**Six-axis collaborative robot arm for public workshops**

**Who and why**
- A public transport authority is tendering for arms for its repair depots.
- Fitters will use them for part handling and light welding, and will move each arm between steel benches and pedestals.

**What it must do**
- Carry 5 kg at 922 mm, from the shoulder axis to the wrist centre.
- Turn every joint at 180°/s, through at least ±140°.
- Repeat a position within ±0.05 mm.
- Work a full shift without rests.
- Hold its load if power fails.
- Show its state all round near the tool, and let a fitter start hand guiding there.

**Setting up**
- Stand on a bare, thick steel bench without drilling it, ready in minutes.
- Also bolt to our pedestals: four M8 on a 132 mm circle.
- Arm and bench mount together weigh at most 32 kg, for two people to carry.
- The mount stays within a 350 mm circle, cable excepted.

**What it connects to**
- Tools: ISO 9409-1-50-4-M6 face; M12 A-coded 8-pin socket, 24 V at 1.5 A.
- The depots' control cabinet: 48 V DC, 270 W in typical work, one cable to the arm.

**Surroundings and rules**
- IP54, 0 to 45 °C.
- ISO 10218-1, for work beside people.
- No cable outside the links.
- Any joint's electronics can be changed with hand tools while the arm stays assembled.

**Making and price**
- 1,000 arms a year, at a middle price. The tender weighs price against upkeep.
- The maker is a precision machine builder. Large tools must pay for themselves at a few thousand pieces a year.
- Assembly is by hand, at benches.

**Design reasoning**

**What the shoulder has to hold**

The shoulder sets the size of everything else. The payload at full reach asks 5 × 9.81 × 0.922 = 45 N m. My estimate of the link masses adds about 65 N m, so the shoulder holds about 110 N m with the arm stretched out, before it accelerates anything.

Reach is made up of a 425 mm upper arm, a 395 mm forearm and a 102 mm wrist offset. I set the upper arm 138 mm beside the base axis and bring the forearm back into the plane of that axis. The forearm tube then passes the upper arm's tube with 138 − 45 − 39.7 = 53 mm between them.

One joint size for all six axes would be simplest to make. But a link with a large drive weighs about 3 kg more than one with a small drive. Three of them near the hand would add 9 kg at about 0.87 m, or 77 N m, and the shoulder can't carry that. Six sizes would split the volume too far. I choose two: large for base, shoulder and elbow, small for the wrist. Most made pieces of a joint then run at 3,000 a year.

**Torque from a short drive**

A planetary gear with one arcminute of backlash moves the tool 0.27 mm at full reach, which rules it out at ±0.05 mm. I use strain wave gears at 100:1 with frameless motors. At 3,000 rpm the output turns at 30 rpm, which is the 180°/s asked for.

The large motor gives 1.6 N m: 1.6 × 100 × 0.72 = 115 N m rated, with 150 N m at peaks. The size 25 gear bears 140 N m on average and 204 N m at peaks. The motor has to give its torque for a whole shift, shut in and without a fan, so I keep the shear in its air gap low. With a 26 mm rotor radius and a 24 mm stack it is 15.7 kPa. That stack fits because the flexspline's closed end lies 10 mm inside the output bearing. With the gear wholly behind the bearing, the same housing would leave 14 mm of stack, working at 27 kPa.

The wrist needs far less. The tool face lies at most 143 mm from the first wrist axis, so payload and links ask about 9 N m. The size 17 gear is rated 16 N m, and the 0.32 N m motor could give 21 N m through it.

The crossed-roller output bearing takes the tilting. The base sees about 150 N m of it, and the large bearing is rated 258 N m.

Each joint has a spring-applied brake on the motor shaft. At shoulder and elbow 1.5 N m becomes 150 N m at the output; in the wrist 0.3 N m becomes 30 N m. Each joint also has a 17-bit encoder on the motor and a 19-bit one on the output. One step of the output encoder is 0.011 mm at full reach.

**Closing a joint with no screws outside**

Each housing is a barrel with a side port of nearly the same diameter, so one casting serves all three places of its size. The drive is a complete unit that can be run in on the bench. It is screwed to the neighbouring link first, through gaps between the lobes of its motor carrier. The housing then slides over it, and nine M4 screws (seven M3 in the wrist) go in from the cap end through an inner web. No screw shows at the seam.

Cut from solid, a large housing would start as a block of over 5 kg. Its port room is wider than its mouth, so a steel core can't be drawn out. I gravity die cast it in A356 on a sand core, then mill the seam, port and cap end. The forearm is made the same way. The foot's room opens downward, so a steel core does there.

The upper arm is straight, so it needs no casting: a 6061 tube, 90 mm outside with a 4 mm wall, is bonded and pinned to two turned flanges. At its thinnest section, where the bore opens to 83 mm, 150 N m gives 150,000 / 19,800 = 7.6 MPa, or 23 MPa at a pin hole, against a fatigue strength of about 95 MPa. Stiffness decides the diameter: a 60 mm tube with the same wall would bend 3.6 times as far.

Carriers, gear rings and bearing plates are turned from 6061. Rotor shafts and cable tubes are ground 42CrMo4, because bearings and seal lips run on them. The output flange is C45, and a greased nitrile lip in the housing's skirt runs on its rim to seal the seam. Caps are moulded in PBT-GF30 over a silicone O-ring. A soft TPU ring hides their screws and pulls off by hand.

**Wires through the middle**

No joint turns more than 350° in all, so I need no slip rings. Power and bus run as twisted, fine-stranded wires through a cable tube on each axis, 15 mm in bore in the large joints and 8 mm in the small. They are tied on both sides and take the twist over their free length. The tube turns with the output, shields the wires from the rotor and carries the output encoder's ring. A plastic bell mouth guards its front end. Its rear bearing sits in a bridge over the motor encoder and slides on the tube, since a bonded one would keep the bridge from ever lifting off. The tube is ground 15 µm under the bearing's bore. With both tolerances against it, 15 − 8 − 4 = 3 µm of play is left; at most it is 15 + 4 = 19 µm.

A drive board lies under each cap, so only 48 V rails and a bus pass from link to link. One 8 mm cable enters the foot. At the tool, a small board feeds the M12 socket, reads the hand-guiding button and lights a silicone ring that also seals the tool end.

**Holding on to a bare bench**

Clamps need a bench edge within reach, and suction lets go when its supply fails. Three switchable magnets of 1.8 kN each need neither. They sit 111 mm from the base axis, joined by three bent stainless plates under a 12 mm round plate that has the pedestal's bolt circle.

Against tipping, 150 N m loads the worst magnet with 150 / (1.5 × 0.111) = 900 N, half its pull. Twisting is harder: at a friction of 0.16 the magnets slip at 5,400 × 0.16 × 0.111 = 96 N m. So on magnets the controller holds the base axis to 80 N m. The stretched, loaded arm has an inertia of about 9 kg m², so it still reaches 180°/s in about 0.35 s. A full brake at the base would tear the stand loose when power fails. That axis carries no weight on a level bench, so its brake is only 0.6 N m and stops the arm with about 66 N m, gear friction included.

**Assembly**

The stand and foot come first, then the base and shoulder drives. The upper arm is bonded as one link with both its housings and slides over the shoulder drive. The forearm follows with the elbow drive. The wrist is built from the tool inward and enters the housing on the forearm's end last. Each link's harness is tested beforehand and threaded as that link closes. Boards, tool flange, caps and trim rings finish the job.

**Check against the brief**

- Payload and reach: 922 mm met, 5 kg there not shown. The shoulder's 115 N m against about 110 N m is a thin margin that rests on estimated masses. The links must be weighed, and lightened if they exceed them. The spare 5 N m lets the load's centre lie 0.1 m beyond 922 mm, and the face of an outstretched tool end already takes 41 mm of that. A load further out must be derated.
- Speed: met by ratio and motor speed. On magnets the base accelerates more gently.
- Travel: met at the joints, ±160° at the elbow and ±175° elsewhere. On a bench the shoulder can't use it all: the elbow touches down about 114° from upright. That misses ±140°, which takes a shoulder about 156 mm higher or the buyer's leave, still to be asked. There are no hard stops, so the wires depend on the controller's limits, as does keeping the wrist off the rest of the arm. These limits must be safety-rated.
- Repeatability and full-shift work: to be tested, the second with the motors' temperature. The first needs the change to the encoders named below.
- Holding on power failure: met by calculation, 150 N m against 110 N m at the shoulder.
- State display and hand guiding: met by the light ring and the button. But ISO 10218-1 also asks for an enabling device and an emergency stop there. The model has neither, so they must be added or shown to be needless.
- Bare steel bench: missed. The stand holds against tipping, by calculation on thick, clean steel. Slipping is to be tested, since the friction is assumed. Painted or thin plate needs bolts. But a fitter can misjudge the plate or leave a lever off, and nothing then keeps the drives from tearing the stand loose. Each magnet needs a sensor for its grip, and on the stand the drives may run only while all three hold. Which sensor tells a firm grip from a weak one, how its signal reaches the controller, and how the controller tells the stand from a pedestal have to be worked out. The model's magnets have no sensors. Setting up in minutes is to be timed, and the cable still lacks a plug for the cabinet.
- Pedestal, tool face, socket and single cable: met. The foot is open below, so each move between stand and pedestal needs a closed top under it and fresh sealant. To spare fitters both, the foot needs a floor and a gasket, not yet in the model.
- Mass: met, 27.5 kg by estimate against 32 kg.
- Footprint: met, 298 mm across with the magnet levers swinging, against 350 mm.
- 48 V: met. 270 W: to be tested on a typical cycle.
- IP54, 0 to 45 °C and ISO 10218-1, with its contact forces: to be tested. So are spatter and stray current in light welding.
- No outside cable: met.
- Changing electronics: met for the drive boards, but from the elbow outward some contacts must be released from their plug before the board comes off its wires. Met for the motor encoders too, by the 3 µm of play that the cable tube has at least in its bearing: once the board and the output encoder are off, the bridge lifts away. The output encoder's set screw bears on the tube where the bearing has to pass, so any burr it leaves must be stoned off first and the grit wiped away. The joint's zero must then be set again. Up to 19 µm of play at a code ring of 20 mm radius can shift the reading by 0.019 / 20 × 922 = 0.88 mm at full reach. For ±0.05 mm it needs a second reader opposite the first, or the motor encoder must do the fine positioning. Either has to be tested, also with a bridge refitted while the joint stands still.
- Price, upkeep and the payback of dies and moulds: not costed. Foot and forearm, at only 1,000 a year, must first show that their dies pay.

design.py (build123d, millimetres) builds the pieces and their assembly, and ends with product, the parts list, where each made piece names the folder of its shop programs. Its other words: bodies: what moves as one, the first standing still; joins: how the copies of a body hold; joints: a tree, each at 0 in the pose drawn; couples: gears, screws, belts and cables; order: each copy with the way it comes from, and how far; show: about six seconds of the product at work; stands: false if it is held, hung or bolted down; mounted: what a wall, door or bench holds; yearly: how many are made in a year; spec: the ratings, loads, sizes and flows of such a product; drives: what moves each axis; tools: tool points with their payload; unit: two parts of one bought reducer or screw; harnesses: wires and cables with their ends, holds and runs, cut to length; tolerances: datums, sizes and fits that matter, by piece. Part 1 of 3:

FILE: design.py
"""Six-axis collaborative arm, 5 kg and 922 mm, on a stand with three switchable magnets."""
from functools import cache
from math import cos, degrees, dist, radians, sin, tan

from build123d import *


# ---- Axes
MOUNT_Z = 76  # floor to the foot's mounting face
SHOULDER_HEIGHT = 152
UPPER_ARM = 425
FOREARM = 395
FLANGE_REACH = 100  # wrist 2 axis to the tool face
SHOULDER_LEAN, ELBOW_BEND, WRIST_1_LEAN, WRIST_2_TURN = 2, 91, 1, 97
TRAVEL, ELBOW_TRAVEL = 175, 160
RATIO, VOLTS = 100, 48

# ---- Threads and screws
PITCH = {2: 0.4, 2.5: 0.45, 3: 0.5, 4: 0.7, 6: 1, 8: 1.25}
CLEARANCE = {2: 2.4, 2.5: 2.7, 3: 3.4, 4: 4.5, 6: 6.6, 8: 9}
HEAD = {2: 3.8, 2.5: 4.5, 3: 5.5, 4: 7, 6: 10, 8: 13}  # ISO 4762
COUNTERBORE = {2: 4.3, 3: 6.2, 4: 7.6, 6: 10.5, 8: 14}
KEY = {2: 1.5, 2.5: 2, 3: 2.5, 4: 3, 6: 5, 8: 6}
DRILL_POINT = 140
LEAD_IN = 0.5
EDGE, FINE_EDGE = 0.3, 0.25
PILOT_PLAY = 0.015  # off the radius of each spigot
BEARING_PRESS, BEARING_BOND, BEARING_SLIDE, DOWEL_PRESS, DOWEL_PLAY, TUBE_PRESS, CLOSE_PLAY = 0.005, 0.02, 0.015, 0.02, 0.05, 0.025, 0.01  # on the diameter
STOCK, PARTING_STOCK, END_DRAFT, CAST_FILLET, CORE_END = 1.5, 2.5, 1.5, 1.6, 5  # castings


class Large:
    """J1 to J3. z runs from the seam toward the cap, x toward the side port."""
    name = "Large"
    radius, length, port_z, port_x, trim_width = 58, 137, 73, 65, 10
    wall, skirt_r, port_ring, web, web_r, web_hole, web_dowel = 4, 55, 12, (47, 53), 48.5, 4.8, 5
    lugs, lug_angle, lug_r, peg_r = 5, 90, 52.5, 51.4
    bolts, bolt, bolt_length, bolt_r, bolt_z, dowel = 10, 4, 12, 50, 19, 4
    spigot_r, spigot, rim_r, rim, hub_r, hub_z, pilot_r = 44, 3, 54, 3, 22, 9.5, 10  # output flange
    hub_bolt, hub_bolt_length, hub_bolt_r, hub_bolt_z = 6, 16, 15, 2
    tube_r, tube_bore_r, tube_bearing, tube_seal = 8.5, 7.5, (17, 23, 4), (17, 23, 3)
    gear_r, spline_z, gear_end, teeth_z, ring_r, cup_r, boss_r, boss_end = 42.5, 9.5, 43.5, 33.5, 33.5, 31.2, 20, 17.5  # CSG-25 cup set, its closed end inside the output bearing
    race_r, race_z, roller, ring_z = 43.75, 13, 4.4, 19.5  # output bearing
    gear_bolts, gear_bolt_length, gear_bolt_r, gear_bolt_grip = 12, 40, 37.5, 6.5
    screw, cam_screw_length, cam_screw_r, plate_screw_length, brake_screw_length = 3, 8, 14.5, 8, 10
    carrier_r, lobe_r, lobe_z, motor_z, carrier_end, gap_width, gap_angle = 44, 52, 39, 53.5, 89.5, 12, 10
    shaft_z, shaft_bore_r, rotor_seat_r, flat = 39, 9.75, 14, 0.7
    front_bearing, rear_bearing, shaft_seal = (35, 44, 5), (25, 37, 7), (35, 41, 3)
    clip, clip_groove, clip_back, clip_lug, clip_eye = 1.2, 23.9, 3, 4.4, 2  # DIN 471 for the rear bearing
    stator_r, rotor_r, stack, winding, winding_r = 38, 26, 24, 4, 35.5  # 1.6 N m asks 15.7 kPa of this air gap, which a shut motor gives for long
    plate_end, plate_screw_r, post_r, lead_r = 93, 41, 35.5, 33
    brake_r, brake_end, brake_screw_r, brake_recess, brake_torque = 31, 105, 27, 33.5, 1.5
    code_r, board_r, tie_angle = 20, 48, 0
    plugs = {"J1": ("XT30", 43, -38, 180), "J2": ("XT30", 16, 52), "J3": ("GH5", 13, 0), "J4": ("GH5", 41, 25), "J5": ("MR30", 15, 180),
             "J6": ("SH2", 43, 194), "J7": ("PH2", 42, 103), "J8": ("SH4", 43, 75), "J9": ("SH5", 43, 285)}  # housing, radius and angle
    rated, peak, motor_watts, brake_watts = 115, 150, 500, 6  # 1.6 N m x 100 x 72%; the gear bears 140 N m on average and 204 at peaks


class Base(Large):
    """J1 holds no weight, so its brake has lighter springs: it stops the loaded arm with 66 N m, and the magnets slip at 95 N m or more."""
    name = "Base"
    brake_torque = 0.6


class Small:
    """J4 to J6."""
    name = "Small"
    radius, length, port_z, port_x, trim_width = 40, 101, 52, 50, 8
    wall, skirt_r, port_ring, web, web_r, web_hole, web_dowel = 3, 37.5, 8, (37, 41), 32.5, 3.4, 4
    lugs, lug_angle, lug_r, peg_r = 4, 45, 34.8, 34.4
    bolts, bolt, bolt_length, bolt_r, bolt_z, dowel = 8, 3, 8, 33, 3.5, 3
    spigot_r, spigot, rim_r, rim, hub_r, hub_z, pilot_r = 28, 2, 36.5, 3.5, 19, 4.5, 7  # output flange
    hub_bolt, hub_bolt_length, hub_bolt_r, hub_bolt_z = 3, 20, 11, 1
    tube_r, tube_bore_r, tube_bearing, tube_seal = 5, 4, (10, 15, 4), (10, 14, 3)
    gear_r, spline_z, gear_end, teeth_z, ring_r, cup_r, boss_r, boss_end = 30, 15.5, 28, 23, 24, 21.2, 13.6, 21  # CSD-17 short cup set
    race_r, race_z, roller, ring_z = 21, 10.5, 3, 13.5  # output bearing
    gear_bolts, gear_bolt_length, gear_bolt_r, gear_bolt_grip = 8, 25, 27, 4.5
    screw, cam_screw_length, cam_screw_r, plate_screw_length, brake_screw_length = 2, 4, 10, 6, 8
    carrier_r, lobe_r, lobe_z, motor_z, carrier_end, gap_width, gap_angle = 29, 35.4, 26, 36, 56, 9, 16
    shaft_z, shaft_bore_r, rotor_seat_r, flat = 25.5, 5.9, 9, 0.5
    front_bearing, rear_bearing, shaft_seal = (25, 32, 4), (15, 24, 5), (25, 30, 3)
    clip, clip_groove, clip_back, clip_lug, clip_eye = 1, 14.3, 2.2, 2.2, 1.3  # AV 15 in a DIN 471 groove: its inverted lugs clear the rear bearing's outer ring
    stator_r, rotor_r, stack, winding, winding_r = 25, 16, 9, 3.5, 23.5
    plate_end, plate_screw_r, post_r, lead_r = 58.5, 27, 22.8, 22
    brake_r, brake_end, brake_screw_r, brake_recess, brake_torque = 19.5, 67.5, 16.8, 22.3, 0.3
    code_r, board_r, tie_angle = 14, 31, -18
    plugs = {"J1": ("XH5", 11.8, -10, 10), "J2": ("XH7", 25.3, 35), "J3": ("GH5", 17.4, 45), "J4": ("GH5", 22.5, -36.5), "J5": ("XH3", 24.5, 180),
             "J6": ("SH2", 26, 205), "J7": ("PH2", 26, 98), "J8": ("SH4", 26, 73), "J9": ("SH5", 26, 278)}  # housing, radius and angle
    rated, peak, motor_watts, brake_watts = 16, 28, 100, 4  # the motor gives 0.32 N m x 100 x 65%; the gear is rated 16 N m, and bears 37 at peaks


# ---- Common to all joints
SEAM = 0.5
BLEND = 9
PORT_STEP = 0.3  # the port is this much slimmer than the barrel, so that the blend runs all round
MARK_D, MARK_DEPTH, MARK_LENGTH = 2, 0.5, 4  # zero marks beside the seams
TRIM_HEIGHT = 3.5
CAP_WALL, CAP_RIM, CAP_PLAY, CAP_SEAT_INSET = 2, 2.5, 0.25, 1
CAP_CORD, CAP_GLAND_WIDTH, CAP_GLAND_HEIGHT = 1.5, 1.9, 1.15  # a face seal under the rim
SEAM_GROOVE, SEAM_GROOVE_DEPTH, SEAM_GRIP, LIP_PRELOAD = (1.4, 3.6), 1.2, 0.15, 0.3  # the seam's lip seal
CAP_SCREW, CAP_SCREW_LENGTH = 2, 6
PEG_HOLE, PEG_D, BARB_D, BARB_RAMP, BARB_LENGTH = 3, 3.2, 3.6, 0.4, 2.2
LUG_WIDTH, LUG_LENGTH = 6, 10
FIRST_BOLT = 90  # angle of the first hole of each joint face
HUB_BOLTS, CAM_SCREWS, PLATE_SCREWS, BRAKE_SCREWS, POSTS = 8, 4, 4, 3, 3
PLATE_SCREW_ANGLE, BRAKE_SCREW_ANGLE = 45, 30
SPOT_FACE, SPRING_ROOM, GEAR_PILOT, WINDING_PLAY = 0.5, 1, 2, 0.5
CAM_SCREW_GRIP, RELIEF_WIDTH, RELIEF_DEPTH = 1.25, 0.8, 0.2  # diameters of thread in the rotor shaft, and its grinding reliefs
SEAT_LEAD_IN, CUP_RELIEF = 0.8, 0.15  # a carrier runs loose in its housing until its last few millimetres
REGISTER_STEP, REGISTER_LENGTH, REGISTER_PRESS = 0.2, 3, 0.02  # the bearing plate's own seat in the carrier
ROTOR_GAP, PLATE_LIP, END_PLAY = 0.8, 1, 0.05  # at the rear bearing, which locates the rotor shaft
ROLLER_BORE_R, ROLLER_RIM_R, ROLLER_PLAY, FLANGE_PILOT = 32, 53.5, 0.03, 2  # the large output bearing
RING_SCREWS, RING_SCREW, RING_SCREW_LENGTH, RING_SCREW_R, RING_SCREW_SINK = 2, 3, 8, 49.5, 0.1  # they keep the large flange on that bearing
BOLT_GRIP = 1.5  # diameters of thread in aluminium
TUBE_STEP, TAIL_RELIEF = 1.5, 0.02  # on the radius: the cable tube's shoulder, and the rotor shaft behind its bearing
BUSH_SEAT, BUSH_NOSE, BUSH_LIP = 2, 1.8, 1
BRIDGE, BRIDGE_RIM, BRIDGE_BOSS, BRIDGE_LIP, BRIDGE_HOLE, CODE_NOSE = 2, 3, 1.5, 0.5, 3, 0.3
POST_SCREW, POST_FLATS, POST_STUD, POST_THREAD, BOARD_SCREW_LENGTH = 2.5, 4.5, 5, 5, 5
SPACER, SPACER_STUD, TOOL_SPACER = 6, 6, 5
BOARD, CODE_GAP, CODE_DISC, CODE_HUB, SET_SCREW, SET_SCREW_LENGTH = 1.6, 0.5, 1.5, 4, 2, 3
LEAD_NOTCH, TIE_HOLE, TIE_BRIDGE = 11, 3.2, 2.4
MOTOR_LEADS, BRAKE_LEADS, ENCODER_LEADS = 180, 100, (72, 285)  # angles at which the leads come out
ELBOW_PLUGS = {**Large.plugs, "J1": ("XH7 side", 40, -38)}  # the fused outlet to the wrist
POWER_PINS = {"XT30": ("GND", "+48V"), "XH7": ("GND",) * 4 + ("+48V",) * 3, "XH5": ("GND",) * 3 + ("+48V",) * 2, "XH4": ("GND",) * 2 + ("LOGIC",) * 2}
BUS_PINS = ("CANH", "CANL", "LOGIC", "LOGIC", "BRAKES")
GUIDE_HOLE, GUIDE_BORE, GUIDE_FLAT, GUIDE_FLANGE, GUIDE_LIP, GUIDE_POST = 13.6, 11.6, 4.3, 15.4, 1.2, 6.5

# ---- Foot
FOOT_R, FOOT_SKIRT, FOOT_BAND, FOOT_HEIGHT = 74.5, 20, 6, SHOULDER_HEIGHT - Large.port_z
FOOT_BOLT, FOOT_BOLT_R, FOOT_BOLT_LENGTH = 8, 66, 30
POCKET_Z, POCKET_R, POCKET_ANGLE, DRAFT = 20, 7, 50, 2
FOOT_ROOM_R, FOOT_WALL, FOOT_DOWEL, FOOT_DOWEL_R = 64, 5, 5, 69
CABLE_HEADING, CABLE_Z, CABLE_D, GLAND, GLAND_PITCH, GLAND_FLANGE, GLAND_SEAT = -60, 10.5, 8, 14, 1.5, 17, 73
GLAND_BOOT, GLAND_THREAD, GLAND_FLATS = 18, 9, 15
EARTH_ANGLE, EARTH_SCREW, EARTH_SCREW_LENGTH, EARTH_SEAT_D, EARTH_WASHER = 22, 4, 8, 10, (4.3, 9, 0.8)
LUG_SCREW_R, LUG_SCREW_ANGLE, LUG_SCREW_LENGTH, LUG_SEAT_D, RING_LUG = 48, 96, 6, 9, 1  # the cable's earth core and screen end here
FOOT_CLOCK = 180 - CABLE_HEADING  # from the cable to the shoulder

# ---- Upper arm
ARM_R, ARM_SPAN = 45, UPPER_ARM - 2 * Large.port_x
ARM_WALL, ARM_SEAT_R, ARM_PLUG, ARM_FLANGE_R, ARM_FLANGE_BORE_R, ARM_RIM = 4, 41.5, 30, 54.5, 37.5, 6
ARM_PINS, ARM_PIN_Z, ARM_BOND, BOND = 4, 15, 0.1, 0.05
COLLAR_HEIGHT, COLLAR_BAND, COLLAR_WALL, COLLAR_GRIP = 26, 10.5, 2.5, 0.9
LABEL_WIDTH, LABEL_HEIGHT, LABEL_Z = 65, 90, 47
LABEL_SHEET = 0.8  # stiff enough to be tumbled

# ---- Forearm
FOREARM_R, ELBOW_BLEND = Small.radius - PORT_STEP, 16
ELBOW_ROWS = ((57, -15, 7), (53, -34, 15), (43, -65, 20), (30, -95, 40), (0, -109, 90))  # radius, z and slope of the outline
FOREARM_Z, FOREARM_END = -Large.port_x, FOREARM - Small.port_x
FOREARM_WALL, FOREARM_CLOCK, CUFF = 4, 90, 30
ADAPTER_R, ADAPTER_BORE_R, ADAPTER_LENGTH, ADAPTER_SCREW_LENGTH = 36.5, 25, 15.5, 20
CUFF_BORE, CUFF_SCREW, CUFF_SCREW_LENGTH, CUFF_SCREW_Z, CUFF_SINK = 21, 4, 10, 8, 9.4

# ---- Tool end; z is 0 at the seam. The face is ISO 9409-1-50-4-M6.
TOOL_FACE = Small.port_z - FLANGE_REACH
LIGHT_TOP, LIGHT_BOTTOM, TOOL_SHOULDER = -13.5, -18, -42
LIGHT_SQUEEZE, LIGHT_BULGE = 0.4, 0.3  # at each face of the light ring, and at its outside
TONGUE_R, TONGUE_WIDTH, TONGUE_HEIGHT = 28, 10, 4  # the light ring reaches in to each lamp
ISO_SPIGOT, ISO_RECESS, ISO_RECESS_DEPTH, ISO_CIRCLE, ISO_BOLT, ISO_THREAD, ISO_PIN = 63, 31.5, 6, 50, 6, 8, 6
BUTTON_ANGLE, SOCKET_ANGLE, FITTING_Z, FITTING_SEAT, BUTTON_SEAT_D, SOCKET_SEAT_D = 90, 180, -28.5, 37.5, 15.5, 16.5
BUTTON_EYE_R, BUTTON_GROOVE, INSERT_R, INSERT_DEPTH, INSERT_KEY = 2.5, 0.4, 4.1, 6, 1.2
BUTTON_THREAD, SOCKET_THREAD, FITTING_PITCH, FITTING_LENGTH = 12, 14, 1, 13
FITTINGS = {"button": (BUTTON_ANGLE, BUTTON_SEAT_D, BUTTON_THREAD), "socket": (SOCKET_ANGLE, SOCKET_SEAT_D, SOCKET_THREAD)}
TOOL_NECK_R, TOOL_SPLIT, TOOL_ROOM_R, TOOL_FLOOR, TOOL_WEB, TOOL_WEB_R = 37, -20.2, 28.5, -36.5, (-3.5, -8.5), 12
WINDOW_WIDTH, WINDOW_TOP, TOOL_SCREW_Z, TOOL_SCREW_LENGTH = 12, -14, -38.5, 25
TOOL_BOARD_R, TOOL_POST_R, TOOL_POST_ANGLE, TOOL_DOWEL_ANGLE = 27.5, 19, 22.5, 30
TOOL_PLUGS = {"J1": ("XH4", 12.5, -38), "J3": ("GH2", 11, 25), "J5": ("PH8", 13, 90), "J6": ("SH2", 10.5, 255)}
TOOL_LINES = ("AI", "AO", "DI0", "DI1", "TOOL_24V", "DO0", "DO1", "GND")  # pins 1 to 8 of the socket

# ---- Stand
STAND_PLATE_R, STAND_PLATE = 85, 12
INDEX_HOLE, INDEX_HOLE_R, INDEX_HOLE_HEADING = 4, 79, -140
FRAME_SHEET, FRAME_BEND, FRAME_FACE, FRAME_BOTTOM, FRAME_TOP, FRAME_REACH = 4, 4, 70, 1, 55, 138
WING_ANGLE, SLOT_LENGTH, SLOT_HEIGHT, SLOT_Z, TAB_WIDTH = 30, 54, 28, 28, 92
TAB_RELIEF, WING_CORNER = 4, 2
TAB_LENGTH, TAB_HOLE_X, TAB_HOLE_Y, TAB_SCREW_LENGTH = 32, 28, 48, 14
STAND_SCREW, STAND_HOLE, WING_SCREW_LENGTH, WING_HOLES, WING_HOLE_Z = 6, 7, 12, (99, 128), 11
MAGNET_WIDTH, MAGNET_LENGTH, MAGNET_HEIGHT, MAGNET_AT = 58, 48, 56, 111
END_SHEET, END_TOP, END_SCREW, END_SCREW_LENGTH, END_HOLE_Y, END_HOLE_Z = 3, 43, 4, 8, 22, 18
END_WIDTH, END_CORNER = MAGNET_WIDTH - 1, 1.5
STEM_D, HANDLE_D, HANDLE_LENGTH, HANDLE_Z = 7, 16, 46, 72
MAGNET_HEADINGS, LEVER_TURNS = (210, 330, 90), (-90, 90, 90)
COVER_INSET, COVER_SHEET, COVER_SCREW_D, COVER_SCREW_AT, HANDLE_PIN_D = 3, 0.8, 5, (16, 21), 5
MAGNET_THREAD = 10

# ---- Wires
CABLE_WAY, CABLE_END, CABLE_END_HEADING, CABLE_OUTSIDE = (72, -101, 84), (102, -104, 80), 5, 84.5  # the base cable bends no tighter than five diameters
TIE_HEIGHT, TIE_RUN_UP, LOOP_HEIGHT, FOOT_STRIP, EARTH_TAIL = 3.6, 13, 11.5, 52, 100
TRUNKS = (240, 210, 460, 600, 165, 165, 116)  # free lengths from tie to tie
TAILS = {Large: {"J1": 30, "J2": 50, "J3": 22, "J4": 27, "J5": 60, "J6": 65, "J7": 50, "J8": 45, "J9": 39},
         Small: {"J1": 24, "J2": 35, "J3": 26, "J4": 28, "J5": 60, "J6": 60, "J7": 50, "J8": 38, "J9": 35}}  # behind each plug
ELBOW_TAILS, TOOL_TAILS = {**TAILS[Large], "J1": 39}, {"J1": 25, "J3": 26, "J5": 52, "J6": 50}


# ---- Sizes that follow from those above
def polar(r, angle):
    return r * cos(radians(angle)), r * sin(radians(angle))


def circle_of(r, count, first=0):
    return [polar(r, first + 360 * k / count) for k in range(count)]


def between_bolts(j):
    """Angle of the dowel in a joint face, and of the one that clocks a carrier in its housing."""
    return FIRST_BOLT + 180 / j.bolts


def web_spots(j):
    """Where a carrier meets its housing: the dowel, which no screw hole takes, and then the screws."""
    return circle_of(j.web_r, j.bolts, between_bolts(j))


def output_bolt_length(j):
    return round(j.bolt_z + BOLT_GRIP * j.bolt)


def thread_depth(size, engaged):
    """A tap runs 1.5 pitches past the screw, and the drill as far past the tap."""
    return round(engaged + 1.5 * PITCH[size] + 0.1, 1)


def stack_span(j):
    start = j.motor_z + WINDING_PLAY + j.winding
    return start, start + j.stack


def rotor_span(j):
    start, end = stack_span(j)
    return start, end + 0.5


def rear_bearing_z(j):
    return rotor_span(j)[1] + ROTOR_GAP + PLATE_LIP


def clip_z(j):
    return rear_bearing_z(j) + j.rear_bearing[2]


def spring_z(j):
    return j.motor_z - j.front_bearing[2] - SPRING_ROOM


def flat_z(j):
    return j.plate_end + 1


def register_r(j):
    return j.stator_r + REGISTER_STEP


def deck_z(j, level):
    """Underside of the motor encoder (0), the output encoder (1) and the drive board (2)."""
    return j.brake_end + 1 + level * (BOARD + SPACER) + BRIDGE * (level > 0)


def code_z(j, level):
    return deck_z(j, level) + BOARD + CODE_GAP


def tube_bearing_z(j):
    """The output encoder's ring stands on this bearing, which sets its reading gap."""
    return code_z(j, 1) - CODE_NOSE - j.tube_bearing[2]


def set_screw_z(j, level):
    return code_z(j, level) + (CODE_DISC + CODE_HUB) / 2


def gear_bolt_z(j):
    return j.gear_end + j.gear_bolt_grip - j.gear_bolt_length


def cam_screw_z(j):
    return j.shaft_z + CAM_SCREW_GRIP * j.screw - j.cam_screw_length


def brake_screw_z(j):
    return j.plate_end - 1.5 * j.screw + j.brake_screw_length


def gap_r(j):
    """Centre line of the gaps between a carrier's lobes."""
    return j.carrier_r + 0.5 + j.gap_width / 2


def tab_holes():
    return [tuple((Rot(0, 0, heading - 90) * Pos(x, -TAB_HOLE_Y)).position)[:2] for heading in MAGNET_HEADINGS for x in (-TAB_HOLE_X, TAB_HOLE_X)]


WING_FACE = MAGNET_WIDTH / 2 + FRAME_SHEET
WING_CORNER_X = (FRAME_FACE * cos(radians(WING_ANGLE)) - WING_FACE) / sin(radians(WING_ANGLE))
WING_ROOT = WING_CORNER_X * cos(radians(WING_ANGLE)) + FRAME_FACE * sin(radians(WING_ANGLE))
LABEL_ANGLE = degrees(LABEL_WIDTH / (ARM_R + LABEL_SHEET / 2))
FRAME_DECK = MOUNT_Z - STAND_PLATE
RING_SPOTS, RING_SINK = circle_of(RING_SCREW_R, RING_SCREWS), 2.24 * RING_SCREW + 2 * RING_SCREW_SINK


# ---- Shared features
def chamfered(points):
    """The corners of an outline; a third number breaks that corner by so much."""
    out = []
    for k, (r, z, *size) in enumerate(points):
        if not size:
            out.append((r, z))
            continue
        for other in (points[k - 1], points[(k + 1) % len(points)]):
            share = size[0] / dist((r, z), other[:2])
            out.append((r + (other[0] - r) * share, z + (other[1] - z) * share))
    return out


def half_section(points, rounds=(), plane=Plane.XZ):
    """A sketch of (radius, z) corners to revolve; rounds pairs a corner's number with its radius."""
    with BuildSketch(plane) as section:
        with BuildLine():
            Polyline(*chamfered(points), close=True)
        make_face()
        for corner, radius in rounds:
            fillet(section.vertices().sort_by_distance((*points[corner][:2], 0))[0], radius)
    return section.sketch


def band(inner, outer, start, end):
    return half_section([(inner, start), (outer, start), (outer, end), (inner, end)])


def point_length(d):
    return d / 2 / tan(radians(DRILL_POINT / 2))


@cache
def tapped_hole(size, depth):
    core, drilled = size - PITCH[size], thread_depth(size, depth)
    with BuildPart() as hole:
        revolve(half_section([(0, 0), (size / 2, 0), (size / 2, -depth), (core / 2, -depth), (core / 2, -drilled), (0, -drilled - point_length(core))]))
    return hole.part


@cache
def reamed_hole(d, depth):
    core, drilled = round(d - 0.2, 1), depth + 0.6
    with BuildPart() as hole:
        revolve(half_section([(0, 0), (d / 2, 0), (d / 2, -depth), (core / 2, -depth), (core / 2, -drilled), (0, -drilled - point_length(core))]))
    return hole.part


def tap(face, spots, size, engaged):
    with Locations(face), Locations(*spots):
        add(tapped_hole(size, thread_depth(size, engaged)), mode=Mode.SUBTRACT)


def ream(face, spots, d, depth):
    with Locations(face), Locations(*spots):
        add(reamed_hole(d, depth), mode=Mode.SUBTRACT)


def bore(face, spots, d, depth):
    with Locations(face), Locations(*spots):
        Cylinder(d / 2, depth, align=(Align.CENTER, Align.CENTER, Align.MAX), mode=Mode.SUBTRACT)


def top(z):
    return Pos(0, 0, z)


def underside(z):
    return Pos(0, 0, z) * Rot(180, 0, 0)


def side(angle, r, z):
    """A face that looks outward from the z axis."""
    return Rot(0, 0, angle) * Pos(r, 0, z) * Rot(0, 90, 0)


def port(j):
    return side(0, j.port_x, j.port_z)


CENTRE = [(0, 0)]
UPWARD = (Align.CENTER, Align.CENTER, Align.MIN)
BACK_PLANE = Plane((0, 0, 0), x_dir=(-1, 0, 0), z_dir=(0, 1, 0))  # for half sections on the side away from a branch


def joint_face(j, face):
    """What an output flange is screwed to: pilot bore, tapped circle and dowel hole."""
    with BuildPart() as pilot:
        revolve(half_section([(0, 0), (j.spigot_r + LEAD_IN, 0), (j.spigot_r, -LEAD_IN), (j.spigot_r, -j.spigot - 1), (0, -j.spigot - 1)]))
    with Locations(face):
        add(pilot.part, mode=Mode.SUBTRACT)
    tap(face, circle_of(j.bolt_r, j.bolts, FIRST_BOLT), j.bolt, BOLT_GRIP * j.bolt)
    ream(face, [polar(j.bolt_r, between_bolts(j))], j.dowel - DOWEL_PRESS, j.dowel)


def break_rim(face, r, size=EDGE):
    """Chamfers the edge where a cut face meets the cast skin."""
    with BuildPart() as ring:
        revolve(half_section([(r - size, 0), (r + 1, 0), (r + 1, -1 - size)]))
    with Locations(face):
        add(ring.part, mode=Mode.SUBTRACT)


def flange_holes(j, thickness):
    """The holes that match a joint face."""
    bore(top(thickness), circle_of(j.bolt_r, j.bolts, FIRST_BOLT), CLEARANCE[j.bolt], thickness)
    bore(top(thickness), [polar(j.bolt_r, between_bolts(j))], j.dowel + 0.1, thickness)


def mark_spot(r, angle):
    return polar(r + MARK_D / 2 - MARK_DEPTH, angle)


def drafted_ends(x, bottom, end):
    """The bounds of a casting that parts at y = 0: its end faces carry stock, which falls off from the parting."""
    with BuildPart() as bounds:
        with BuildSketch(Plane.XZ):
            with Locations((x + PARTING_STOCK, bottom - PARTING_STOCK)):
                Rectangle(x + 2 * Large.radius, end - bottom + 2 * PARTING_STOCK, align=(Align.MAX, Align.MIN))
        extrude(amount=Large.radius + 5, both=True, taper=END_DRAFT)
    return bounds.part


# ---- Joint housings
@cache
def housing_skin(j):
    """The outside as cast: a barrel and a side port of one size, blended."""
    with BuildPart() as skin:
        with Locations((0, 0, j.port_z)):
            Cylinder(j.radius, 2 * j.length, rotation=(0, 0, 180))
        with BuildSketch(Plane(side(0, 0, j.port_z))):
            Circle(j.radius - PORT_STEP)
        extrude(amount=2 * j.port_x)
        fillet(skin.edges().filter_by(GeomType.BSPLINE), BLEND)
        add(drafted_ends(j.port_x, SEAM, j.length), mode=Mode.INTERSECT)
    return skin.part


@cache
def housing_core(j):
    """The room inside as cast, with the web that carries the drive and the lugs for the cap"""
    inner, front, neck = j.radius - j.wall, j.skirt_r - STOCK, j.carrier_r - STOCK
    with BuildPart() as core:
        revolve(half_section([(0, -CORE_END), (front, -CORE_END), (front, j.web[0] - STOCK), (neck, j.web[0] - STOCK), (neck, j.web[1]), (inner, j.web[1]),
                              (inner, j.length + CORE_END), (0, j.length + CORE_END)], rounds=[(2, CAST_FILLET), (5, CAST_FILLET)], plane=BACK_PLANE))
        with Locations(side(0, 0, j.port_z)):
            Cylinder(inner - 1, j.port_x - j.port_ring, align=UPWARD)
            Cylinder(j.spigot_r - STOCK, j.port_x + CORE_END, align=UPWARD)
        with BuildSketch(Plane.XY.offset(j.web[0] - STOCK)):
            Rectangle(2 * (j.port_x - j.spigot - 2), 2 * j.radius)
            Circle(neck, mode=Mode.SUBTRACT)
        extrude(amount=j.web[1] - j.web[0] + STOCK, mode=Mode.SUBTRACT)
        with BuildSketch(Plane.XY.offset(j.length - LUG_LENGTH)):
            with PolarLocations(j.lug_r + LUG_WIDTH / 2, j.lugs, j.lug_angle):
                SlotCenterToCenter(LUG_WIDTH, LUG_WIDTH)
        extrude(amount=LUG_LENGTH - CAP_RIM + STOCK, mode=Mode.SUBTRACT)
    return core.part


def housing(j):
    dowel, *web_holes = web_spots(j)
    seat_r = j.radius - CAP_SEAT_INSET
    with BuildPart() as part:
        add(housing_skin(j))
        add(housing_core(j), mode=Mode.SUBTRACT)
        split(bisect_by=Plane.XY.offset(SEAM), keep=Keep.TOP)
        split(bisect_by=Plane.XY.offset(j.length), keep=Keep.BOTTOM)
        split(bisect_by=Plane.YZ.offset(j.port_x), keep=Keep.BOTTOM)
        # skirt over the output flange, and the carrier's seat
        revolve(half_section([(0, SEAM), (j.skirt_r + EDGE, SEAM), (j.skirt_r, SEAM + EDGE), (j.skirt_r, j.web[0]),
                              (j.carrier_r, j.web[0], SEAT_LEAD_IN), (j.carrier_r, j.web[1]), (0, j.web[1])]), mode=Mode.SUBTRACT)
        revolve(band(0, j.skirt_r + SEAM_GROOVE_DEPTH, *SEAM_GROOVE), mode=Mode.SUBTRACT)
        bore(top(j.web[1]), web_holes, j.web_hole, j.web[1] - j.web[0])
        bore(top(j.web[1]), [dowel], j.web_dowel + DOWEL_PLAY, j.web[1] - j.web[0])
        bore(top(j.web[1] + CAST_FILLET), web_spots(j), COUNTERBORE[j.bolt], SPOT_FACE + CAST_FILLET)
        # the cap's seat
        revolve(half_section([(0, j.length), (seat_r + EDGE, j.length), (seat_r, j.length - EDGE), (seat_r, j.length - CAP_RIM), (0, j.length - CAP_RIM)]), mode=Mode.SUBTRACT)
        tap(top(j.length - CAP_RIM), circle_of(j.lug_r, j.lugs, j.lug_angle), CAP_SCREW, CAP_SCREW_LENGTH - CAP_RIM)
        joint_face(j, port(j))
        break_rim(underside(SEAM), j.radius)
        break_rim(top(j.length), j.radius, FINE_EDGE)
        break_rim(port(j), j.radius - PORT_STEP)
        bore(underside(SEAM), [mark_spot(j.radius, 180)], MARK_D, MARK_LENGTH)
        bore(port(j), [mark_spot(j.radius - PORT_STEP, 90)], MARK_D, MARK_LENGTH)
    return part.part


def make_large_housing():
    return housing(Large)


def make_small_housing():
    return housing(Small)


def pegs(j):
    return circle_of(j.peg_r, j.lugs, j.lug_angle + 180 / j.lugs)


def cap(j):
    """A flat lid whose sunk rim takes the screws and presses the seal on the housing's ledge, so that it lifts off freely; z = 0 at the housing's end."""
    seat, crown = j.radius - CAP_SEAT_INSET, j.radius - j.trim_width - 0.2
    rim, step, shoulder, under = seat - CAP_PLAY, seat - CAP_GLAND_WIDTH, CAP_GLAND_HEIGHT - CAP_RIM, TRIM_HEIGHT - CAP_WALL
    with BuildPart() as part:
        revolve(half_section([(0, TRIM_HEIGHT), (crown - 0.1, TRIM_HEIGHT), (crown, 0), (rim, 0), (rim, shoulder), (step, shoulder), (step, -CAP_RIM),
                              (crown - 1.2, -CAP_RIM), (crown - 1.8, under), (0, under)], rounds=[(1, 0.5), (7, 1), (8, 0.8)]))
        with Locations(*circle_of(j.lug_r, j.lugs, j.lug_angle)):
            CounterSinkHole(CLEARANCE[CAP_SCREW] / 2, 1.12 * CAP_SCREW, CAP_RIM, 90)
        bore(top(0), pegs(j), PEG_HOLE, CAP_RIM)
    return part.part


def make_large_cap():
    return cap(Large)


def make_small_cap():
    return cap(Small)


def trim_ring(j):
    """A soft ring over the cap's screws; its pegs plug their holes in the cap's rim, and a bead with a ramp on each side catches behind it."""
    inner, catch, tip = j.radius - j.trim_width, -CAP_RIM, -CAP_RIM - BARB_LENGTH
    with BuildPart() as peg:
        revolve(half_section([(0, 0), (PEG_D / 2, 0), (PEG_D / 2, catch), (BARB_D / 2, catch - BARB_RAMP), (BARB_D / 2, catch - BARB_RAMP - EDGE), (PEG_HOLE / 2 - EDGE, tip), (0, tip)]))
    with BuildPart() as part:
        revolve(half_section([(inner, 0), (j.radius, 0), (j.radius - 0.1, TRIM_HEIGHT - 0.7), (inner + 0.1, TRIM_HEIGHT)], rounds=[(2, 1.8), (3, 0.3)]))
        with Locations(*pegs(j)):
            add(peg.part)
    return part.part


def make_large_trim_ring():
    return trim_ring(Large)


def make_small_trim_ring():
    return trim_ring(Small)


# ---- The made pieces of a drive unit
def seam_lip(j):
    """Radius and height of the sealing edge, as moulded."""
    return j.rim_r - LIP_PRELOAD, SEAM_GROOVE[0] + EDGE


def seam_seal(j):
    """Its back is squeezed in the skirt's groove; its thin lip, greased, runs on the steel rim of the output flange."""
    (edge, edge_z), back, inner = seam_lip(j), j.skirt_r + SEAM_GROOVE_DEPTH, j.skirt_r + EDGE
    low, high = SEAM_GROOVE[0] - SEAM_GRIP, SEAM_GROOVE[1] + SEAM_GRIP
    with BuildPart() as part:
        revolve(half_section([(inner, low), (back, low), (back, high), (inner - 1, high), (edge, edge_z), (edge, edge_z - EDGE), (edge + 0.85, edge_z - EDGE),
                              (inner - 0.35, high - 0.9), (inner, high - 0.9)]))
    return part.part


def make_large_seam_seal():
    return seam_seal(Large)


def make_small_seam_seal():
    return seam_seal(Small)


def flange_pilot_r(j):
    return j.race_r - CLOSE_PLAY / 2


def output_flange_outline(j):
    seat, spigot, web = j.pilot_r - TUBE_STEP, j.spigot_r - PILOT_PLAY, j.rim + FLANGE_PILOT
    inward = [(flange_pilot_r(j), j.rim), (flange_pilot_r(j), web, EDGE), (j.hub_r, web, 1)] if j is Large else [(j.hub_r, j.rim)]
    return [(seat, -j.spigot, 0.2), (spigot, -j.spigot, LEAD_IN), (spigot, 0), (j.rim_r, 0, EDGE), (j.rim_r, j.rim, LEAD_IN), *inward,
            (j.hub_r, j.hub_z), (seat, j.hub_z, LEAD_IN)]


def output_flange(j):
    """The small one bears on its bearing's inner ring. The large one is centred in the outer ring, and its hub reaches through to the flexspline."""
    hub_holes = circle_of(j.hub_bolt_r, HUB_BOLTS)
    with BuildPart() as part:
        revolve(half_section(output_flange_outline(j)))
        flange_holes(j, j.rim)
        bore(underside(-j.spigot), hub_holes, CLEARANCE[j.hub_bolt], j.spigot + j.hub_z)
        bore(underside(-j.spigot), hub_holes, COUNTERBORE[j.hub_bolt], j.spigot + j.hub_bolt_z)
        if j is Large:
            with Locations(underside(0)), Locations(*RING_SPOTS):
                CounterSinkHole(CLEARANCE[RING_SCREW] / 2, RING_SINK / 2, j.rim, 90)
    return part.part


def make_large_output_flange():
    return output_flange(Large)


def make_small_output_flange():
    return output_flange(Small)


def tube_fits(j):
    """Diameters of the cable tube: in the output flange, in the flexspline, and under its own seal and bearing."""
    return 2 * (j.pilot_r - TUBE_STEP) + TUBE_PRESS, 2 * j.pilot_r - CLOSE_PLAY, 2 * j.tube_r - BEARING_SLIDE


def cable_tube_outline(j, stock=0):
    (seat, pilot, shank), start, end = (size / 2 for size in tube_fits(j)), BUSH_SEAT - j.spigot, code_z(j, 1) + CODE_HUB
    return [(j.tube_bore_r, start), (seat, start, EDGE), (seat, j.hub_z), (pilot + stock, j.hub_z), (pilot + stock, j.boss_end - 2),
            (shank + stock, j.boss_end), (shank + stock, end, 0.4), (j.tube_bore_r, end, EDGE)]


def cable_tube(j):
    """Turns with the output: it centres the flexspline on the flange, shields the wires from the rotor and carries the output encoder's ring."""
    with BuildPart() as part:
        revolve(half_section(cable_tube_outline(j)))
    return part.part


def make_large_cable_tube():
    return cable_tube(Large)


def make_small_cable_tube():
    return cable_tube(Small)


def mouth_bush(j):
    """A bell mouth in the output flange, narrower than the cable tube, so that the wires turn on plastic; z = 0 on the spigot's face."""
    inner, seat = j.tube_bore_r - 0.2, j.pilot_r - TUBE_STEP - BOND
    with BuildPart() as part:
        revolve(half_section([(inner, 0.2 - BUSH_SEAT), (seat, 0.2 - BUSH_SEAT, 0.2), (seat, 0), (seat + BUSH_LIP, 0), (seat + BUSH_LIP, BUSH_NOSE), (inner, BUSH_NOSE)],
                             rounds=[(4, 0.5), (5, 1.5)]))
    return part.part


def make_large_mouth_bush():
    return mouth_bush(Large)


def make_small_mouth_bush():
    return mouth_bush(Small)


def gear_ring_outline(j):
    inner, start = j.ring_r + CLOSE_PLAY / 2, j.ring_z
    return [(inner, start, EDGE), (j.gear_r, start, 0.2), (j.gear_r, j.teeth_z, 0.2), (inner, j.teeth_z, EDGE)]


def gear_ring(j):
    """The wall of the grease room; its one bore centres the output bearing on the circular spline."""
    with BuildPart() as part:
        revolve(half_section(gear_ring_outline(j)))
        bore(top(j.teeth_z), circle_of(j.gear_bolt_r, j.gear_bolts), CLEARANCE[j.bolt], j.teeth_z)
    return part.part


def make_large_gear_ring():
    return gear_ring(Large)


def make_small_gear_ring():
    return gear_ring(Small)


def encoder_bridge_outline(j):
    seat, floor, deck = (j.tube_bearing[1] + BEARING_BOND) / 2, tube_bearing_z(j), deck_z(j, 1)
    boss, rim = j.tube_bearing[1] / 2 + BRIDGE_BOSS - PILOT_PLAY, j.post_r + BRIDGE_RIM
    return [(seat - 0.8, floor - BRIDGE_LIP), (boss, floor - BRIDGE_LIP), (boss, deck - BRIDGE), (rim, deck - BRIDGE), (rim, deck), (boss, deck),
            (boss, deck + BOARD, EDGE), (seat, deck + BOARD, EDGE), (seat, floor), (seat - 0.8, floor)]


def encoder_bridge(j):
    """Holds the cable tube's rear bearing, and centres the output encoder's reader on its boss."""
    with BuildPart() as part:
        revolve(half_section(encoder_bridge_outline(j)))
        bore(top(deck_z(j, 1)), circle_of(j.post_r, POSTS), BRIDGE_HOLE, BRIDGE)
    return part.part


def make_large_encoder_bridge():
    return encoder_bridge(Large)


def make_small_encoder_bridge():
    return encoder_bridge(Small)


def motor_carrier_outline(j, stock=0):
    cup, slim, bearing, seal = j.carrier_r - PILOT_PLAY, j.carrier_r - CUP_RELIEF, (j.front_bearing[1] + CLOSE_PLAY) / 2, j.shaft_seal[1] / 2
    seat, shoulder, register = j.stator_r + 0.02, stack_span(j)[0], j.carrier_end - REGISTER_LENGTH - LEAD_IN
    pilot, face, room = j.gear_r + PILOT_PLAY - stock, j.gear_end - stock, j.winding_r + WINDING_PLAY
    return [(pilot, j.lobe_z, EDGE + stock), (j.lobe_r, j.lobe_z, EDGE), (j.lobe_r, j.web[0], LEAD_IN), (cup, j.web[0]), (cup, j.web[1]), (slim, j.web[1] + 1),
            (slim, j.carrier_end, EDGE), (register_r(j), j.carrier_end, EDGE), (register_r(j), register), (seat, register - LEAD_IN),
            (seat, shoulder), (room, shoulder), (room, j.motor_z), (bearing, j.motor_z, EDGE),
            (bearing, spring_z(j)), (seal, spring_z(j)), (seal, face, EDGE + stock), (pilot, face)]


def motor_carrier(j):
    """Holds stator, front bearing and gear. The gaps between its lobes let a driver reach the output screws."""
    with BuildPart() as part:
        revolve(half_section(motor_carrier_outline(j)))
        with BuildSketch(Plane.XY.offset(j.lobe_z)):
            for k in range(j.bolts):
                with BuildLine(mode=Mode.PRIVATE) as gap:
                    CenterArc((0, 0), gap_r(j), FIRST_BOLT + 360 * k / j.bolts - j.gap_angle / 2, j.gap_angle)
                SlotArc(gap.wire(), j.gap_width)
        extrude(amount=j.web[0] - j.lobe_z, mode=Mode.SUBTRACT)
        bore(top(j.web[0]), web_spots(j)[1:], j.bolt, j.web[0] - j.lobe_z)
        ream(top(j.web[0]), web_spots(j)[:1], j.web_dowel - DOWEL_PRESS, j.web_dowel)
        tap(underside(j.gear_end), circle_of(j.gear_bolt_r, j.gear_bolts), j.bolt, j.gear_bolt_grip)
        tap(top(j.carrier_end), circle_of(j.plate_screw_r, PLATE_SCREWS, PLATE_SCREW_ANGLE), j.screw, j.plate_screw_length - j.plate_end + j.carrier_end)
    return part.part


def make_large_motor_carrier():
    return motor_carrier(Large)


def make_small_motor_carrier():
    return motor_carrier(Small)


def journals(j):
    """Ground diameters under the front and the rear bearing, and of the tail that the rear bearing slides over."""
    return j.front_bearing[0] + BEARING_PRESS, j.rear_bearing[0] + BEARING_PRESS, j.rear_bearing[0] - 2 * TAIL_RELIEF


def tail_z(j):
    return clip_z(j) + 0.5


def clip_groove(j):
    """Floor radius, start and end, to DIN 471."""
    return j.clip_groove / 2, clip_z(j) - END_PLAY, clip_z(j) + j.clip + END_PLAY


def reliefs(j):
    """Floor radius, start and end of the groove at each journal's shoulder."""
    front, rear = (size[0] / 2 - RELIEF_DEPTH for size in (j.front_bearing, j.rear_bearing))
    return (front, j.motor_z - RELIEF_WIDTH, j.motor_z), (rear, rear_bearing_z(j), rear_bearing_z(j) + RELIEF_WIDTH)


def rotor_shaft_outline(j, stock=0):
    (front, rear, tail), seat = (size / 2 + stock for size in journals(j)), j.rotor_seat_r - 0.02
    collar, collar_end, end = j.front_bearing[0] / 2 + 1.1, rotor_span(j)[0], code_z(j, 0) + CODE_HUB
    seal, seal_end = j.tube_seal[1] / 2, j.shaft_z + j.tube_seal[2] + EDGE
    return [(seal, j.shaft_z, EDGE), (front, j.shaft_z, EDGE + stock), (front, j.motor_z), (collar, j.motor_z), (collar, collar_end), (seat, collar_end),
            (seat, rear_bearing_z(j), EDGE), (rear, rear_bearing_z(j)), (rear, tail_z(j)), (tail, tail_z(j) + LEAD_IN), (tail, end, EDGE + stock),
            (j.shaft_bore_r, end), (j.shaft_bore_r, seal_end), (seal, seal_end)]


def rotor_shaft(j):
    """Hollow, and hard where the seal runs; the flat at its tail drives the brake disc and takes the encoder's set screw."""
    with BuildPart() as part:
        revolve(half_section(rotor_shaft_outline(j)))
        for floor, start, end in (*reliefs(j), clip_groove(j)):
            revolve(band(floor, j.radius, start, end), mode=Mode.SUBTRACT)
        with Locations((j.rear_bearing[0] / 2 - j.flat, 0, flat_z(j))):
            Box(j.radius, j.radius, j.radius, align=(Align.MIN, Align.CENTER, Align.MIN), mode=Mode.SUBTRACT)
        tap(underside(j.shaft_z), circle_of(j.cam_screw_r, CAM_SCREWS), j.screw, CAM_SCREW_GRIP * j.screw)
    return part.part


def make_large_rotor_shaft():
    return rotor_shaft(Large)


def make_small_rotor_shaft():
    return rotor_shaft(Small)


def plate_bore_r(j):
    """The lip that the rear bearing's outer ring stands on."""
    return j.rear_bearing[1] / 2 - 1.3


def bearing_plate_outline(j):
    seat, floor, spigot = (j.rear_bearing[1] + CLOSE_PLAY) / 2, rear_bearing_z(j), register_r(j) + REGISTER_PRESS / 2
    start, spigot_z, rim = floor - PLATE_LIP, j.carrier_end - REGISTER_LENGTH, j.carrier_r - CUP_RELIEF
    return [(plate_bore_r(j), start, 0.2), (seat + 2.5, start, EDGE), (seat + 2.5, spigot_z), (spigot, spigot_z, EDGE), (spigot, j.carrier_end), (rim, j.carrier_end),
            (rim, j.plate_end, EDGE), (seat, j.plate_end, EDGE), (seat, floor), (plate_bore_r(j), floor)]


def lead_notch_r(j):
    """Centre of the round end of the notch for the motor's leads."""
    return j.lead_r + 1.5


def bearing_plate(j):
    through = j.plate_end - j.carrier_end + REGISTER_LENGTH
    with BuildPart() as part:
        revolve(half_section(bearing_plate_outline(j)))
        bore(top(j.plate_end), circle_of(j.plate_screw_r, PLATE_SCREWS, PLATE_SCREW_ANGLE), j.screw + 0.2, through)
        bore(top(j.plate_end), circle_of(j.brake_screw_r, BRAKE_SCREWS, BRAKE_SCREW_ANGLE), j.screw, through)
        bore(top(j.plate_end), circle_of(j.post_r, POSTS), POST_SCREW, through)
        with BuildSketch(Plane.XY.offset(j.plate_end)):
            with PolarLocations(lead_notch_r(j) + LEAD_NOTCH / 2, 1, MOTOR_LEADS):
                SlotCenterToCenter(LEAD_NOTCH, LEAD_NOTCH)
        extrude(amount=-through, mode=Mode.SUBTRACT)
    return part.part


def make_large_bearing_plate():
    return bearing_plate(Large)


def make_small_bearing_plate():
    return bearing_plate(Small)


def tie_hole(j):
    """A cable tie goes through it and round the board's edge."""
    return polar(j.board_r - TIE_BRIDGE - TIE_HOLE / 2, j.tie_angle)


def round_board(radius, screw_holes, *tie_holes):
    with BuildPart() as part:
        Cylinder(radius, BOARD, align=UPWARD)
        bore(top(BOARD), CENTRE, GUIDE_HOLE, BOARD)
        bore(top(BOARD), screw_holes, CLEARANCE[POST_SCREW], BOARD)
        for spot in tie_holes:
            bore(top(BOARD), [spot], TIE_HOLE, BOARD)
    return part.part


def drive_board(j):
    return round_board(j.board_r, circle_of(j.post_r, POSTS), tie_hole(j))


def make_large_drive_board():
    return drive_board(Large)


def make_elbow_drive_board():
    return drive_board(Large)


def make_small_drive_board():
    return drive_board(Small)


def make_tool_board():
    return round_board(TOOL_BOARD_R, circle_of(TOOL_POST_R, POSTS, TOOL_POST_ANGLE))


def make_cable_guide():
    """A bush in a board's middle hole that lets an XT30 plug through, with a post to tie the wires to; z = 0 on the board's top."""
    inner, seat = GUIDE_BORE / 2, GUIDE_HOLE / 2 - BOND
    with BuildPart() as part:
        revolve(half_section([(inner, -BOARD), (seat, -BOARD, 0.2), (seat, 0), (GUIDE_FLANGE / 2, 0), (GUIDE_FLANGE / 2, GUIDE_LIP), (inner, GUIDE_LIP)], rounds=[(0, 0.3)]))
        with BuildSketch():
            Circle(seat)
            split(bisect_by=Plane.YZ.offset(-GUIDE_FLAT), keep=Keep.BOTTOM)
        extrude(amount=GUIDE_LIP)
        with BuildSketch(Plane.XY.offset(GUIDE_LIP)):
            with Locations((-GUIDE_FLAT - 1.2, 0)):
                RectangleRounded(2, 5, 0.6)
        extrude(amount=GUIDE_POST - GUIDE_LIP, taper=1)
    return part.part

# ---- The bought pieces of a drive unit
def turned(points):
    with BuildPart() as part:
        revolve(half_section(points))
    return part.part


def raceway(j, play=0):
    """The vee along which the crossed rollers join the two rings."""
    r, half = j.race_r + play, j.roller * sin(radians(45))
    return [(r, j.race_z - half), (r + half, j.race_z), (r, j.race_z + half)]


def make_large_output_bearing_inner():
    """Stands on the gear ring, under the gear screws."""
    j = Large
    face, outer, spigot, holes = gear_bolt_z(j) - j.bolt, j.race_r - ROLLER_PLAY, j.ring_z + GEAR_PILOT, circle_of(j.gear_bolt_r, j.gear_bolts)
    with BuildPart() as part:
        revolve(half_section([(ROLLER_BORE_R, face, EDGE), (outer, face), *raceway(j, -ROLLER_PLAY), (outer, j.ring_z), (j.ring_r, j.ring_z),
                              (j.ring_r, spigot, EDGE), (ROLLER_BORE_R, spigot)]))
        bore(top(j.ring_z), holes, CLEARANCE[j.bolt], j.ring_z)
        bore(underside(face), holes, COUNTERBORE[j.bolt], j.bolt)
    return part.part


def make_large_output_bearing_outer():
    """Turns with the output. The output screws pass through it, so the tilting moment goes straight into the next link."""
    j, face = Large, underside(Large.rim)
    with BuildPart() as part:
        revolve(half_section([(ROLLER_RIM_R, j.rim, EDGE), (j.race_r, j.rim, EDGE), *raceway(j), (j.race_r, j.bolt_z), (ROLLER_RIM_R, j.bolt_z, LEAD_IN)]))
        bore(top(j.bolt_z), circle_of(j.bolt_r, j.bolts, FIRST_BOLT), CLEARANCE[j.bolt], j.bolt_z)
        bore(Pos(*polar(j.bolt_r, between_bolts(j))) * face, CENTRE, CLEARANCE[j.dowel], j.dowel)
        bore(face, RING_SPOTS, RING_SCREW, 2 * RING_SCREW)
    return part.part


def make_small_output_bearing_inner():
    j = Small
    with BuildPart() as part:
        revolve(half_section([(j.pilot_r, j.hub_z, LEAD_IN), (j.race_r, j.hub_z), *raceway(j), (j.race_r, j.spline_z), (j.pilot_r, j.spline_z, LEAD_IN)]))
        bore(top(j.spline_z), circle_of(j.hub_bolt_r, HUB_BOLTS), CLEARANCE[j.hub_bolt], j.spline_z)
    return part.part


def make_small_output_bearing_outer():
    j = Small
    face, inner, neck = j.hub_z + 1, j.race_r + ROLLER_PLAY, j.gear_bolt_r - HEAD[j.bolt] / 2 - 0.2
    with BuildPart() as part:
        revolve(half_section([(j.gear_r, gear_bolt_z(j)), (neck, gear_bolt_z(j)), (neck, face), (inner, face), *raceway(j, ROLLER_PLAY), (inner, j.spline_z),
                              (j.ring_r, j.spline_z, EDGE), (j.ring_r, j.ring_z), (j.gear_r, j.ring_z)]))
        bore(top(j.spline_z), circle_of(j.gear_bolt_r, j.gear_bolts), CLEARANCE[j.bolt], j.spline_z)
    return part.part


def make_circular_spline(j):
    teeth, room, spigot = j.cup_r + 0.55, j.cup_r + 1.2, j.teeth_z - GEAR_PILOT
    with BuildPart() as part:
        revolve(half_section([(room, spigot), (j.ring_r, spigot, EDGE), (j.ring_r, j.teeth_z), (j.gear_r, j.teeth_z), (j.gear_r, j.gear_end, EDGE),
                              (teeth, j.gear_end), (teeth, j.teeth_z), (room, j.teeth_z)]))
        bore(top(j.gear_end), circle_of(j.gear_bolt_r, j.gear_bolts), CLEARANCE[j.bolt], j.gear_end - j.teeth_z)
    return part.part


def make_flexspline(j):
    inner, diaphragm, end = j.cup_r - 0.4, j.spline_z + 1, j.gear_end - 0.5
    with BuildPart() as part:
        revolve(half_section([(j.pilot_r, j.spline_z, EDGE), (j.boss_r, j.spline_z), (j.boss_r, diaphragm),
                              (j.cup_r, diaphragm), (j.cup_r, j.teeth_z), (j.cup_r + 0.5, j.teeth_z), (j.cup_r + 0.5, end), (inner, end),
                              (inner, diaphragm + 0.5), (j.boss_r, diaphragm + 0.5), (j.boss_r, j.boss_end), (j.pilot_r, j.boss_end)]))
        bore(top(j.boss_end), circle_of(j.hub_bolt_r, HUB_BOLTS), j.hub_bolt, j.boss_end - j.spline_z)
    return part.part


def make_wave_generator(j):
    outer, seat, end = j.cup_r - 0.45, (j.front_bearing[0] + CLOSE_PLAY) / 2, j.gear_end - 1
    balls, start = (0.8 * outer, 0.94 * outer), j.teeth_z
    recess = j.cam_screw_r + HEAD[j.screw] / 2 + 0.5
    with BuildPart() as part:
        revolve(half_section([(j.shaft_bore_r, start), (outer, start, LEAD_IN), (outer, end), (seat, end, EDGE), (seat, j.shaft_z), (j.shaft_bore_r, j.shaft_z)]))
        revolve(band(0, recess, j.boss_end, cam_screw_z(j)), mode=Mode.SUBTRACT)
        revolve(band(*balls, start, start + 1), mode=Mode.SUBTRACT)
        revolve(band(*balls, end - 1, end), mode=Mode.SUBTRACT)
        bore(top(j.shaft_z), circle_of(j.cam_screw_r, CAM_SCREWS), CLEARANCE[j.screw], j.cam_screw_length)
    return part.part


def make_stator(j):
    start, end = stack_span(j)
    gap = j.rotor_r + 0.5
    with BuildPart() as part:
        revolve(half_section([(gap, start), (j.stator_r, start, 0.4), (j.stator_r, end), (gap, end)]))
        revolve(half_section([(gap + 1, start - j.winding, 1), (j.winding_r, start - j.winding, 1), (j.winding_r, end + j.winding, 0.5), (gap + 1, end + j.winding, 1)]))
    return part.part


def make_rotor(j):
    start, end = rotor_span(j)
    return turned([(j.rotor_seat_r, start, LEAD_IN), (j.rotor_r, start), (j.rotor_r, end), (j.rotor_seat_r, end)])


def ball_track_r(size):
    return (size[0] + 0.32 * (size[1] - size[0])) / 2


def ball_groove(size, play=0):
    r, middle = ball_track_r(size) + play, size[2] / 2
    return [(r, middle - 1), (r - 0.4, middle - 0.4), (r - 0.4, middle + 0.4), (r, middle + 1)]


def make_bearing_inner(size):
    return turned([(size[0] / 2, 0, EDGE), (ball_track_r(size), 0), *ball_groove(size), (ball_track_r(size), size[2]), (size[0] / 2, size[2], EDGE)])


def make_bearing_outer(size):
    """The outer ring with its balls and shields."""
    inner, shield, outer, width = ball_track_r(size) + 0.02, size[1] / 2 - 0.16 * (size[1] - size[0]), size[1] / 2, size[2]
    return turned([(inner, EDGE), (shield, EDGE), (shield, 0), (outer, 0, EDGE), (outer, width, EDGE), (shield, width), (shield, width - EDGE), (inner, width - EDGE),
                   *reversed(ball_groove(size, 0.02))])


def make_shaft_seal(size):
    lip, outer, width = size[0] / 2, size[1] / 2, size[2]
    return turned([(outer, 0, 0.2), (outer, width), (lip + 0.6, width), (lip - 0.1, 0.8), (lip + 0.4, 0.2), (lip + 1, 0.8), (lip + 1.3, width - 1), (outer - 0.8, width - 1), (outer - 0.8, 0)])


def make_wave_spring(j):
    inner, outer = j.shaft_seal[1] / 2 + 0.05, j.front_bearing[1] / 2 - 0.05
    return turned([(inner, 0), (outer, 0), (outer, SPRING_ROOM), (inner, SPRING_ROOM)])


def make_circlip(j):
    """As it sits in its groove. The large one tapers on its outside; the small one on its inside, with the lugs turned inward."""
    seat, taper, lug_r = j.clip_groove / 2, j.clip_back / 4, 0.9 * j.clip_eye
    outside, inside = (taper, 0) if j is Large else (0, taper)
    eye_r = seat + j.clip_lug - lug_r
    eyes = [polar(eye_r, hand * degrees(1.4 * lug_r / eye_r)) for hand in (-1, 1)]
    with BuildPart() as part:
        with BuildSketch():
            with Locations((-outside, 0)):
                Circle(seat + j.clip_back - outside)
            with Locations((inside, 0)):
                Circle(seat + inside, mode=Mode.SUBTRACT)
            with Locations(*eyes):
                Circle(lug_r)
                Circle(j.clip_eye / 2, mode=Mode.SUBTRACT)
            Circle(seat, mode=Mode.SUBTRACT)
            Rectangle(j.radius, lug_r, align=(Align.MIN, Align.CENTER), mode=Mode.SUBTRACT)
        extrude(amount=j.clip)
    return part.part


def brake_disc_r(j):
    return j.brake_screw_r - j.screw - 0.8


def make_brake(j):
    """Counter plate, armature, springs and coil in one case. Its spigot enters the rear bearing's seat and shuts the outer ring in."""
    hub, slot, pilot, z = j.rear_bearing[0] / 2 + 0.5, brake_disc_r(j) + 0.3, j.rear_bearing[1] / 2 - 0.03, j.plate_end
    recess, nose = j.brake_recess / 2, clip_z(j) + END_PLAY
    holes = circle_of(j.brake_screw_r, BRAKE_SCREWS, BRAKE_SCREW_ANGLE)
    with BuildPart() as part:
        revolve(half_section([(hub, z), (recess, z), (recess, nose), (pilot, nose, EDGE), (pilot, z), (j.brake_r, z), (j.brake_r, j.brake_end, LEAD_IN), (hub, j.brake_end),
                              (hub, z + 7.3), (hub + 2.3, z + 7.3), (hub + 2.3, z + 3.6), (slot, z + 3.6), (slot, z + 1.4), (hub, z + 1.4)]))
        bore(top(j.brake_end), holes, CLEARANCE[j.screw], j.brake_end - z)
        bore(top(j.brake_end), holes, COUNTERBORE[j.screw], j.brake_end - brake_screw_z(j))
    return part.part


def make_brake_disc(j):
    shaft, z = j.rear_bearing[0] / 2 + 0.02, j.plate_end + 1.5
    with BuildPart() as part:
        revolve(half_section([(0, z), (brake_disc_r(j), z), (brake_disc_r(j), z + 2), (shaft + 2.3, z + 2), (shaft + 2.3, z + 5.3), (0, z + 5.3)]))
        with BuildSketch(Plane.XY.offset(z)):
            Circle(shaft)
            split(bisect_by=Plane.YZ.offset(shaft - j.flat), keep=Keep.BOTTOM)
        extrude(amount=6, mode=Mode.SUBTRACT)
    return part.part


def reader_r(j):
    """Where the leads leave an encoder's reader."""
    return j.post_r - 0.5


def make_encoder_reader(j, level):
    with BuildPart() as part:
        with BuildSketch(Plane.XY.offset(deck_z(j, level))):
            Circle(j.code_r + 4)
            with PolarLocations(j.post_r / 2, POSTS):
                SlotCenterToCenter(j.post_r, 6)
            with PolarLocations(reader_r(j) / 2, 1, ENCODER_LEADS[level]):
                Rectangle(reader_r(j), 10)
            Circle(j.tube_bearing[1] / 2 + BRIDGE_BOSS if level else j.rear_bearing[0] / 2 + 1, mode=Mode.SUBTRACT)
        extrude(amount=BOARD)
        with Locations(top(deck_z(j, level) + BOARD)), PolarLocations(reader_r(j) - 2.5, 1, ENCODER_LEADS[level]):
            Box(5, 8, 2, align=UPWARD)
        bore(top(deck_z(j, level) + BOARD), circle_of(j.post_r, POSTS), CLEARANCE[POST_SCREW], BOARD)
    return part.part


def code_seat_r(j, level):
    """Where the set screw of an encoder ring bears: the shaft's flat, or the cable tube."""
    return tube_fits(j)[2] / 2 if level else j.rear_bearing[0] / 2 - j.flat
